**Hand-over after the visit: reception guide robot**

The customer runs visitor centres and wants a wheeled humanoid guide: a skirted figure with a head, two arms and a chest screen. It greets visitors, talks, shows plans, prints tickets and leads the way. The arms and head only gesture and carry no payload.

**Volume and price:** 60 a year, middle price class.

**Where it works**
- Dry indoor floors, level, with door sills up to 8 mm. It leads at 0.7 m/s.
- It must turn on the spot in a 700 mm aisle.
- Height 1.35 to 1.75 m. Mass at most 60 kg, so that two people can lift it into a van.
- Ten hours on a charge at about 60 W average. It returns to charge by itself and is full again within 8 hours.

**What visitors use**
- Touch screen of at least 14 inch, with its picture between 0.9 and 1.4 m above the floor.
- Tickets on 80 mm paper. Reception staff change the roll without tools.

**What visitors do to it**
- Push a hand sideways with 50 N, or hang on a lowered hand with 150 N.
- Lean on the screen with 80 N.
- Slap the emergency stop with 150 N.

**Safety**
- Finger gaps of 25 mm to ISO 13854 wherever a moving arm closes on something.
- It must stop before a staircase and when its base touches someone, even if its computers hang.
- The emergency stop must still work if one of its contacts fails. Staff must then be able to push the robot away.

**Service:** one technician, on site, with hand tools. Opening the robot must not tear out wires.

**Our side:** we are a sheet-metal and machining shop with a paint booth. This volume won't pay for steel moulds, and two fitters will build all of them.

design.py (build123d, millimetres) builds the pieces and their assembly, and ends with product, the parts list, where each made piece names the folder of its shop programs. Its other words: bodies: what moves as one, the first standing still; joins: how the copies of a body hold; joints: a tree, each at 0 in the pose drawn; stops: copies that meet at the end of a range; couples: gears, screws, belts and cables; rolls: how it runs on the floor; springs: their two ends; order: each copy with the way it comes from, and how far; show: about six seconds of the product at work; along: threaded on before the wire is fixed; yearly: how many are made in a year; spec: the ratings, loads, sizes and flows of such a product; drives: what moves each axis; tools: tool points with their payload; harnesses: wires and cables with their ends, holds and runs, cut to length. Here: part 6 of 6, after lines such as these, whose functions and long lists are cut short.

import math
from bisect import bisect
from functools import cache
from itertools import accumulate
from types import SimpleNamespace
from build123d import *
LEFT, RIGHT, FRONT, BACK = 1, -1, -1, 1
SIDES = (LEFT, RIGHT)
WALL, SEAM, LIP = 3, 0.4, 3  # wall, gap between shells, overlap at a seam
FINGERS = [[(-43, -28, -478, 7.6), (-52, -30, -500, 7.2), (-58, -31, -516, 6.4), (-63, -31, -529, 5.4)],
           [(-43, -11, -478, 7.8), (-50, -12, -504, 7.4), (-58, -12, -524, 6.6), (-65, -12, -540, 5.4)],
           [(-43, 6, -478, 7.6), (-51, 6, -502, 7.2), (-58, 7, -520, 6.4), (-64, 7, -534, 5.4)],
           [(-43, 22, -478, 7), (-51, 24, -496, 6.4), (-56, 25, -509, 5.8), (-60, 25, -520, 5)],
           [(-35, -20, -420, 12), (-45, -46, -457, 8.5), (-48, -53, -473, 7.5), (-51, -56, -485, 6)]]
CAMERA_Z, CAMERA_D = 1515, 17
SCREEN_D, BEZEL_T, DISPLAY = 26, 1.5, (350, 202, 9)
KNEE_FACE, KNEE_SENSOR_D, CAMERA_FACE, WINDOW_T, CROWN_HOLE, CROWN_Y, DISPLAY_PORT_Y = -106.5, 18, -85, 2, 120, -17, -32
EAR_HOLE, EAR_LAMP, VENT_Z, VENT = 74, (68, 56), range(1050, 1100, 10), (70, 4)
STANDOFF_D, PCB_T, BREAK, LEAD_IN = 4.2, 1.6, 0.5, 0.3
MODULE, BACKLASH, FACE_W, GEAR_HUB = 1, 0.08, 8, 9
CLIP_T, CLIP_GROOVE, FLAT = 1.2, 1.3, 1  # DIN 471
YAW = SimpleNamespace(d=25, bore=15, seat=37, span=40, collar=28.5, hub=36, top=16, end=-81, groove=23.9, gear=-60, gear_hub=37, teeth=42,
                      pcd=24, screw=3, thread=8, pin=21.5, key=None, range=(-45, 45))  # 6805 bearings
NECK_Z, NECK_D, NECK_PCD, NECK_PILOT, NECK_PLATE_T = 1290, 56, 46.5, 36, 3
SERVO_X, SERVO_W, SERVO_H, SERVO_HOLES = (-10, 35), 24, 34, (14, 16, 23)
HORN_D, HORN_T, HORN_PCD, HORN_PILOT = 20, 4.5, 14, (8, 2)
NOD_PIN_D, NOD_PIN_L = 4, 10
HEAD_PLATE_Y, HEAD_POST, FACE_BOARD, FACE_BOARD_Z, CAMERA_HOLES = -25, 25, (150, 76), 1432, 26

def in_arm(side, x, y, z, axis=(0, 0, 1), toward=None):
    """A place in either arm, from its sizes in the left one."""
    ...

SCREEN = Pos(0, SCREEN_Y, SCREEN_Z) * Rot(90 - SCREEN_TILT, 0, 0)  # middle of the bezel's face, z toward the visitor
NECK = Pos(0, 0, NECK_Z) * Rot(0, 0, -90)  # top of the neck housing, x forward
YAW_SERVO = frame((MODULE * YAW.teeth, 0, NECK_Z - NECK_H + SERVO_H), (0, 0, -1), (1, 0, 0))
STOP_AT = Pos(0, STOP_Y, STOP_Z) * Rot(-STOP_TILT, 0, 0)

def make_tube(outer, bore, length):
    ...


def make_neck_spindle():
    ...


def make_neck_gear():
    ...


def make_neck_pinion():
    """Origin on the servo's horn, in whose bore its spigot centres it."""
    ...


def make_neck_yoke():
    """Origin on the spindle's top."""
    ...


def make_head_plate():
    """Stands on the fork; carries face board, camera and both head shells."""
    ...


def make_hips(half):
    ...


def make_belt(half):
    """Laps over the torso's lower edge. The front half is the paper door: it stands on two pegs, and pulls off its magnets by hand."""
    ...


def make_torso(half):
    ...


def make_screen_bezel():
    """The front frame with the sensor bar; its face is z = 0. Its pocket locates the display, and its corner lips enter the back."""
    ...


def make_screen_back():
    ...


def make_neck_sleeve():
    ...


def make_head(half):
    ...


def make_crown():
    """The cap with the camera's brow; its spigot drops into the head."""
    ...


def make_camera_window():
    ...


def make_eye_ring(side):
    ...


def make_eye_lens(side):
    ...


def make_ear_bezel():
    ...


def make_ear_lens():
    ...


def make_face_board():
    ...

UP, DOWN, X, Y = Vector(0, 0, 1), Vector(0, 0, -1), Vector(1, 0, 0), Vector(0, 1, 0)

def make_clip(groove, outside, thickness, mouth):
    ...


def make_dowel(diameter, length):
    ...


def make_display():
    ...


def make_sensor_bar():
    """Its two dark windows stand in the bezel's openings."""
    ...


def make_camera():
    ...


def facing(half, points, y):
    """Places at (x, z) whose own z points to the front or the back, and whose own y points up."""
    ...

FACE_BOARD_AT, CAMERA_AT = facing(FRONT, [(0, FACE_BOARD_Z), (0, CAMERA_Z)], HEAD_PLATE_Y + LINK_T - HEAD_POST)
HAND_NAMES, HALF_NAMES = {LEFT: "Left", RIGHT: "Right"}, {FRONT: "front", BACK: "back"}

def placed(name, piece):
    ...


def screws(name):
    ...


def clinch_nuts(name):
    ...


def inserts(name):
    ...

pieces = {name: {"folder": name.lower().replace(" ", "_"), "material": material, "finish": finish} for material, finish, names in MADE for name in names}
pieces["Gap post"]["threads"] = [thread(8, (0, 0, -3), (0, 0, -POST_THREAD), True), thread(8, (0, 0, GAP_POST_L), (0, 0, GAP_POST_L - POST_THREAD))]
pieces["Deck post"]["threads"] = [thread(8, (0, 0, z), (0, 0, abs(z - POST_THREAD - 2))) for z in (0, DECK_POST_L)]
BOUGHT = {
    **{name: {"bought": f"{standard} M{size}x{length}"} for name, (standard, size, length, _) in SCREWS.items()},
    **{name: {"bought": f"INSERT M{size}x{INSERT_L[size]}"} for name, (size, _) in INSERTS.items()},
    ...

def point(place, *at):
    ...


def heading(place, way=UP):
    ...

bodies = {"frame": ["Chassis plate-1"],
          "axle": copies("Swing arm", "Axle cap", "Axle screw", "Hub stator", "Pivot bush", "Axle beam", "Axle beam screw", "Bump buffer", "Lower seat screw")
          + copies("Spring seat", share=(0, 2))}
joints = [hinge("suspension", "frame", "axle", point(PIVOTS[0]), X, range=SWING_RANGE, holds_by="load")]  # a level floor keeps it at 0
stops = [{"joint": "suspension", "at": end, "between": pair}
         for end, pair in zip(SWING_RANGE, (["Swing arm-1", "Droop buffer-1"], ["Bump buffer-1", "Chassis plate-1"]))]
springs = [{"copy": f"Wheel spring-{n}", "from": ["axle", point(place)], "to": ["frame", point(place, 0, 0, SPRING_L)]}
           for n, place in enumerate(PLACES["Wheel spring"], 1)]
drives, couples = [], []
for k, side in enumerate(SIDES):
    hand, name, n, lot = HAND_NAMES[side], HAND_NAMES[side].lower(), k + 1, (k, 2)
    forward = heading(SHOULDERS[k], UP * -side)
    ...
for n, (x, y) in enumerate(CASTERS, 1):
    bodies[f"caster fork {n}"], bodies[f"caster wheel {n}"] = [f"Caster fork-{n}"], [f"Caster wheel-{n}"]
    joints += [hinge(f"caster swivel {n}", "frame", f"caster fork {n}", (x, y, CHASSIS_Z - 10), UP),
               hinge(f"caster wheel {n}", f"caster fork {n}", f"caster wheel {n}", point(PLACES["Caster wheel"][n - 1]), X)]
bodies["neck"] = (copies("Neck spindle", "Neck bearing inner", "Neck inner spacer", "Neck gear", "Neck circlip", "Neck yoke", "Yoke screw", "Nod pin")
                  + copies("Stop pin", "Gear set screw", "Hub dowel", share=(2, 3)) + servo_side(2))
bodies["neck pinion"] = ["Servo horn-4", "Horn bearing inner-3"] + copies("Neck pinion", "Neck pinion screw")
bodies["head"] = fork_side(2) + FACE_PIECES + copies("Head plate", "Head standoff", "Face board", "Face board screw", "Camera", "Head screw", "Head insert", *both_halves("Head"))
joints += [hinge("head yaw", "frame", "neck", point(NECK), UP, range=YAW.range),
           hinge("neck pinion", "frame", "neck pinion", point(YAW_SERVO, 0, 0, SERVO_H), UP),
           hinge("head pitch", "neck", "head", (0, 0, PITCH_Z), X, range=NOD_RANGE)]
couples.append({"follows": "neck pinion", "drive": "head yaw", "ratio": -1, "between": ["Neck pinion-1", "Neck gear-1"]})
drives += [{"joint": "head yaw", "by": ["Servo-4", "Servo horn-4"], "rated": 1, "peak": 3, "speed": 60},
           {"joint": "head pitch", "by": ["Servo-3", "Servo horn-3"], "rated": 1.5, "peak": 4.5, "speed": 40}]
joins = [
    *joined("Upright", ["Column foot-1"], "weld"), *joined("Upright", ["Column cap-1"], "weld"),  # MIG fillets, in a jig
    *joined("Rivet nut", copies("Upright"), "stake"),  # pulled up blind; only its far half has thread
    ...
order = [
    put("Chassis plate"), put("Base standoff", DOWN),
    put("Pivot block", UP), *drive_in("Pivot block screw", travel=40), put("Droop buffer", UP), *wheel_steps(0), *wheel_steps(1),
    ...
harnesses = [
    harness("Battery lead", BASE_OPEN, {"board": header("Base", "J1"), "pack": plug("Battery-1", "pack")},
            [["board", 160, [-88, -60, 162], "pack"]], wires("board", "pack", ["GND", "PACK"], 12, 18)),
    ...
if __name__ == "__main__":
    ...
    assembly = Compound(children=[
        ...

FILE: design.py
        Pos() * make_neck_sleeve(),  # Neck sleeve-1
        NECK * make_neck_spindle(),  # Neck spindle-1
        NECK * Pos(0, 0, YAW.gear) * make_neck_gear(),  # Neck gear-1
        NECK * Pos(0, 0, YAW.gear - FACE_W - GEAR_HUB - (CLIP_GROOVE + CLIP_T) / 2) * make_clip(YAW.groove, YAW.d + 5, CLIP_T, 4),  # Neck circlip-1
        YAW_SERVO * Pos(0, 0, SERVO_H + HORN_T) * make_neck_pinion(),  # Neck pinion-1
        Pos(0, 0, NECK_Z + YAW.top) * make_neck_yoke(),  # Neck yoke-1
        *placed("Nod pin", make_dowel(NOD_PIN_D, NOD_PIN_L)),  # Nod pin
        Pos() * make_head_plate(),  # Head plate-1
        *placed("Head standoff", make_tube(STANDOFF_D, 3, HEAD_POST)),  # Head standoff
        FACE_BOARD_AT * make_face_board(),  # Face board-1
        *placed("Camera", make_camera()),  # Camera
        Pos() * make_hips(FRONT),  # Hips front-1
        Pos() * make_hips(BACK),  # Hips back-1
        Pos() * make_belt(FRONT),  # Belt front-1
        Pos() * make_belt(BACK),  # Belt back-1
        Pos() * make_torso(FRONT),  # Torso front-1
        Pos() * make_torso(BACK),  # Torso back-1
        Pos() * make_head(FRONT),  # Head front-1
        Pos() * make_head(BACK),  # Head back-1
        Pos() * make_crown(),  # Crown-1
        facing(FRONT, [(0, CAMERA_Z)], CAMERA_FACE + WINDOW_T)[0] * make_camera_window(),  # Camera window-1
        Pos() * make_eye_ring(LEFT),  # Left eye ring-1
        Pos() * make_eye_lens(LEFT),  # Left eye lens-1
        Pos() * make_eye_ring(RIGHT),  # Right eye ring-1
        Pos() * make_eye_lens(RIGHT),  # Right eye lens-1
        *placed("Ear bezel", make_ear_bezel()),  # Ear bezel
        *placed("Ear lens", make_ear_lens()),  # Ear lens
        *placed("Ear lamp", make_tube(*EAR_LAMP, WALL)),  # Ear lamp
        SCREEN * make_screen_back(),  # Screen back-1
        SCREEN * make_screen_bezel(),  # Screen bezel-1
        *placed("Display", make_display()),  # Display
        *placed("Sensor bar", make_sensor_bar()),  # Sensor bar
        *screws("Caster screw"),  # Caster screw
        *screws("Pivot block screw"),  # Pivot block screw
        *screws("Axle screw"),  # Axle screw
        *screws("Axle beam screw"),  # Axle beam screw
        *screws("Lower seat screw"),  # Lower seat screw
        *screws("Upper seat screw"),  # Upper seat screw
        *screws("Cliff bracket screw"),  # Cliff bracket screw
        *screws("Cliff sensor screw"),  # Cliff sensor screw
        *screws("Bumper screw"),  # Bumper screw
        *screws("Strap screw"),  # Strap screw
        *screws("Driver screw"),  # Driver screw
        *screws("Base board screw"),  # Base board screw
        *screws("Drop sensor screw"),  # Drop sensor screw
        *screws("Contact screw"),  # Contact screw
        *screws("Terminal screw"),  # Terminal screw
        *screws("Contact block screw"),  # Contact block screw
        *screws("Deck post screw"),  # Deck post screw
        *screws("Lidar screw"),  # Lidar screw
        *screws("Shield screw"),  # Shield screw
        *screws("Cover bracket screw"),  # Cover bracket screw
        *screws("Cover screw"),  # Cover screw
        *screws("Column screw"),  # Column screw
        *screws("Computer screw"),  # Computer screw
        *screws("Panel screw"),  # Panel screw
        *screws("Speaker screw"),  # Speaker screw
        *screws("Fan screw"),  # Fan screw
        *screws("Skirt screw"),  # Skirt screw
        *screws("Hatch screw"),  # Hatch screw
        *screws("Rib screw"),  # Rib screw
        *screws("Tray screw"),  # Tray screw
        *screws("Body board screw"),  # Body board screw
        *screws("Printer screw"),  # Printer screw
        *screws("Beam screw"),  # Beam screw
        *screws("Housing screw"),  # Housing screw
        *screws("Retainer screw"),  # Retainer screw
        *screws("Motor screw"),  # Motor screw
        *screws("Motor plate screw"),  # Motor plate screw
        *screws("Encoder screw"),  # Encoder screw
        *screws("Gear set screw"),  # Gear set screw
        *screws("Pinion set screw"),  # Pinion set screw
        *screws("Link screw"),  # Link screw
        *screws("Servo screw"),  # Servo screw
        *screws("Horn screw"),  # Horn screw
        *screws("Idler screw"),  # Idler screw
        *screws("Cheek screw"),  # Cheek screw
        *screws("Knuckle screw"),  # Knuckle screw
        *screws("Band screw"),  # Band screw
        *screws("Guard screw"),  # Guard screw
        *screws("Fork screw"),  # Fork screw
        *screws("Hand screw"),  # Hand screw
        *screws("Upper arm screw"),  # Upper arm screw
        *screws("Forearm screw"),  # Forearm screw
        *screws("Neck plate screw"),  # Neck plate screw
        *screws("Neck housing screw"),  # Neck housing screw
        *screws("Sleeve screw"),  # Sleeve screw
        *screws("Neck pinion screw"),  # Neck pinion screw
        *screws("Yoke screw"),  # Yoke screw
        *screws("Face board screw"),  # Face board screw
        *screws("Head screw"),  # Head screw
        *screws("Hip screw"),  # Hip screw
        *screws("Belt screw"),  # Belt screw
        *screws("Torso screw"),  # Torso screw
        *screws("Screen screw"),  # Screen screw
        *screws("Display screw"),  # Display screw
        *screws("Bezel screw"),  # Bezel screw
        *screws("Screen foot screw"),  # Screen foot screw
        *screws("Sensor bar screw"),  # Sensor bar screw
        *inserts("Contact block insert"),  # Contact block insert
        *inserts("Hand insert"),  # Hand insert
        *inserts("Upper arm insert"),  # Upper arm insert
        *inserts("Forearm insert"),  # Forearm insert
        *inserts("Head insert"),  # Head insert
        *inserts("Hip insert"),  # Hip insert
        *inserts("Torso insert"),  # Torso insert
        *inserts("Bezel insert"),  # Bezel insert
        *inserts("Rim insert"),  # Rim insert
        *inserts("Contact insert"),  # Contact insert
        *clinch_nuts("Cover nut"),  # Cover nut
        *clinch_nuts("Skirt plate nut"),  # Skirt plate nut
        *clinch_nuts("Cliff sensor nut"),  # Cliff sensor nut
        *clinch_nuts("Speaker nut"),  # Speaker nut
        *clinch_nuts("Hatch nut"),  # Hatch nut
        *clinch_nuts("Screen nut"),  # Screen nut
        *clinch_nuts("Screen foot nut"),  # Screen foot nut
        *clinch_nuts("Belt nut"),  # Belt nut
        *clinch_nuts("Contact nut"),  # Contact nut
    ])

product = {
    "name": "Humanoid reception guide robot",
    "yearly": 60,
    "pieces": pieces | BOUGHT,
    "bodies": bodies,
    "joins": joins,
    "joints": joints,
    "stops": stops,
    "springs": springs,
    "couples": couples,
    "drives": drives,
    "tools": [{"on": f"{HAND_NAMES[side]} hand-1", "at": point(in_arm(side, *FINGERS[1][-1][:3])), "payload_kg": 0} for side in SIDES],  # gestures only
    "rolls": {"along": [0, -1, 0], "wheels": [["left wheel", "Hub wheel-1"], ["right wheel", "Hub wheel-2"],
                                              *[[f"caster wheel {n}", f"Caster wheel-{n}"] for n in (1, 2, 3)]]},
    "harnesses": harnesses,
    "order": order,
    "show": [{"light": True, "seconds": 0.3},
             {"move": {"roll": 400}, "seconds": 1.4},
             {"move": {"head pitch": 14, "right shoulder": 25, "right elbow": 55}, "seconds": 1.2},
             {"move": {"head pitch": -8, "head yaw": 40, "left shoulder": 85, "left elbow": 20, "right shoulder": 0, "right elbow": 0}, "seconds": 2},
             {"move": {"head pitch": 0, "head yaw": 0, "left shoulder": 0, "left elbow": 0}, "seconds": 2}],
    "spec": {"size": [586, None, 1550], "grams": 46000, "volts": 25.6, "watts": 60, "run_hours": 10,
             # What a visitor does; the load on the stop button is a slap, along its axis
             "loads": [{"on": "Left hand-1", "newtons": 50, "way": [1, 0, 0], "at": point(in_arm(LEFT, -35, -3, -440))},
                       {"on": "Right hand-1", "newtons": 150, "way": [0, 0, -1], "at": point(in_arm(RIGHT, -35, -3, -440))},
                       {"on": "Display-1", "newtons": 80, "way": [0, 1, 0], "at": point(SCREEN, 0, 0, -BEZEL_T)},
                       {"on": "Stop button-1", "newtons": 150, "way": heading(STOP_AT, DOWN), "at": point(STOP_AT, 0, 0, 25)}]},
}
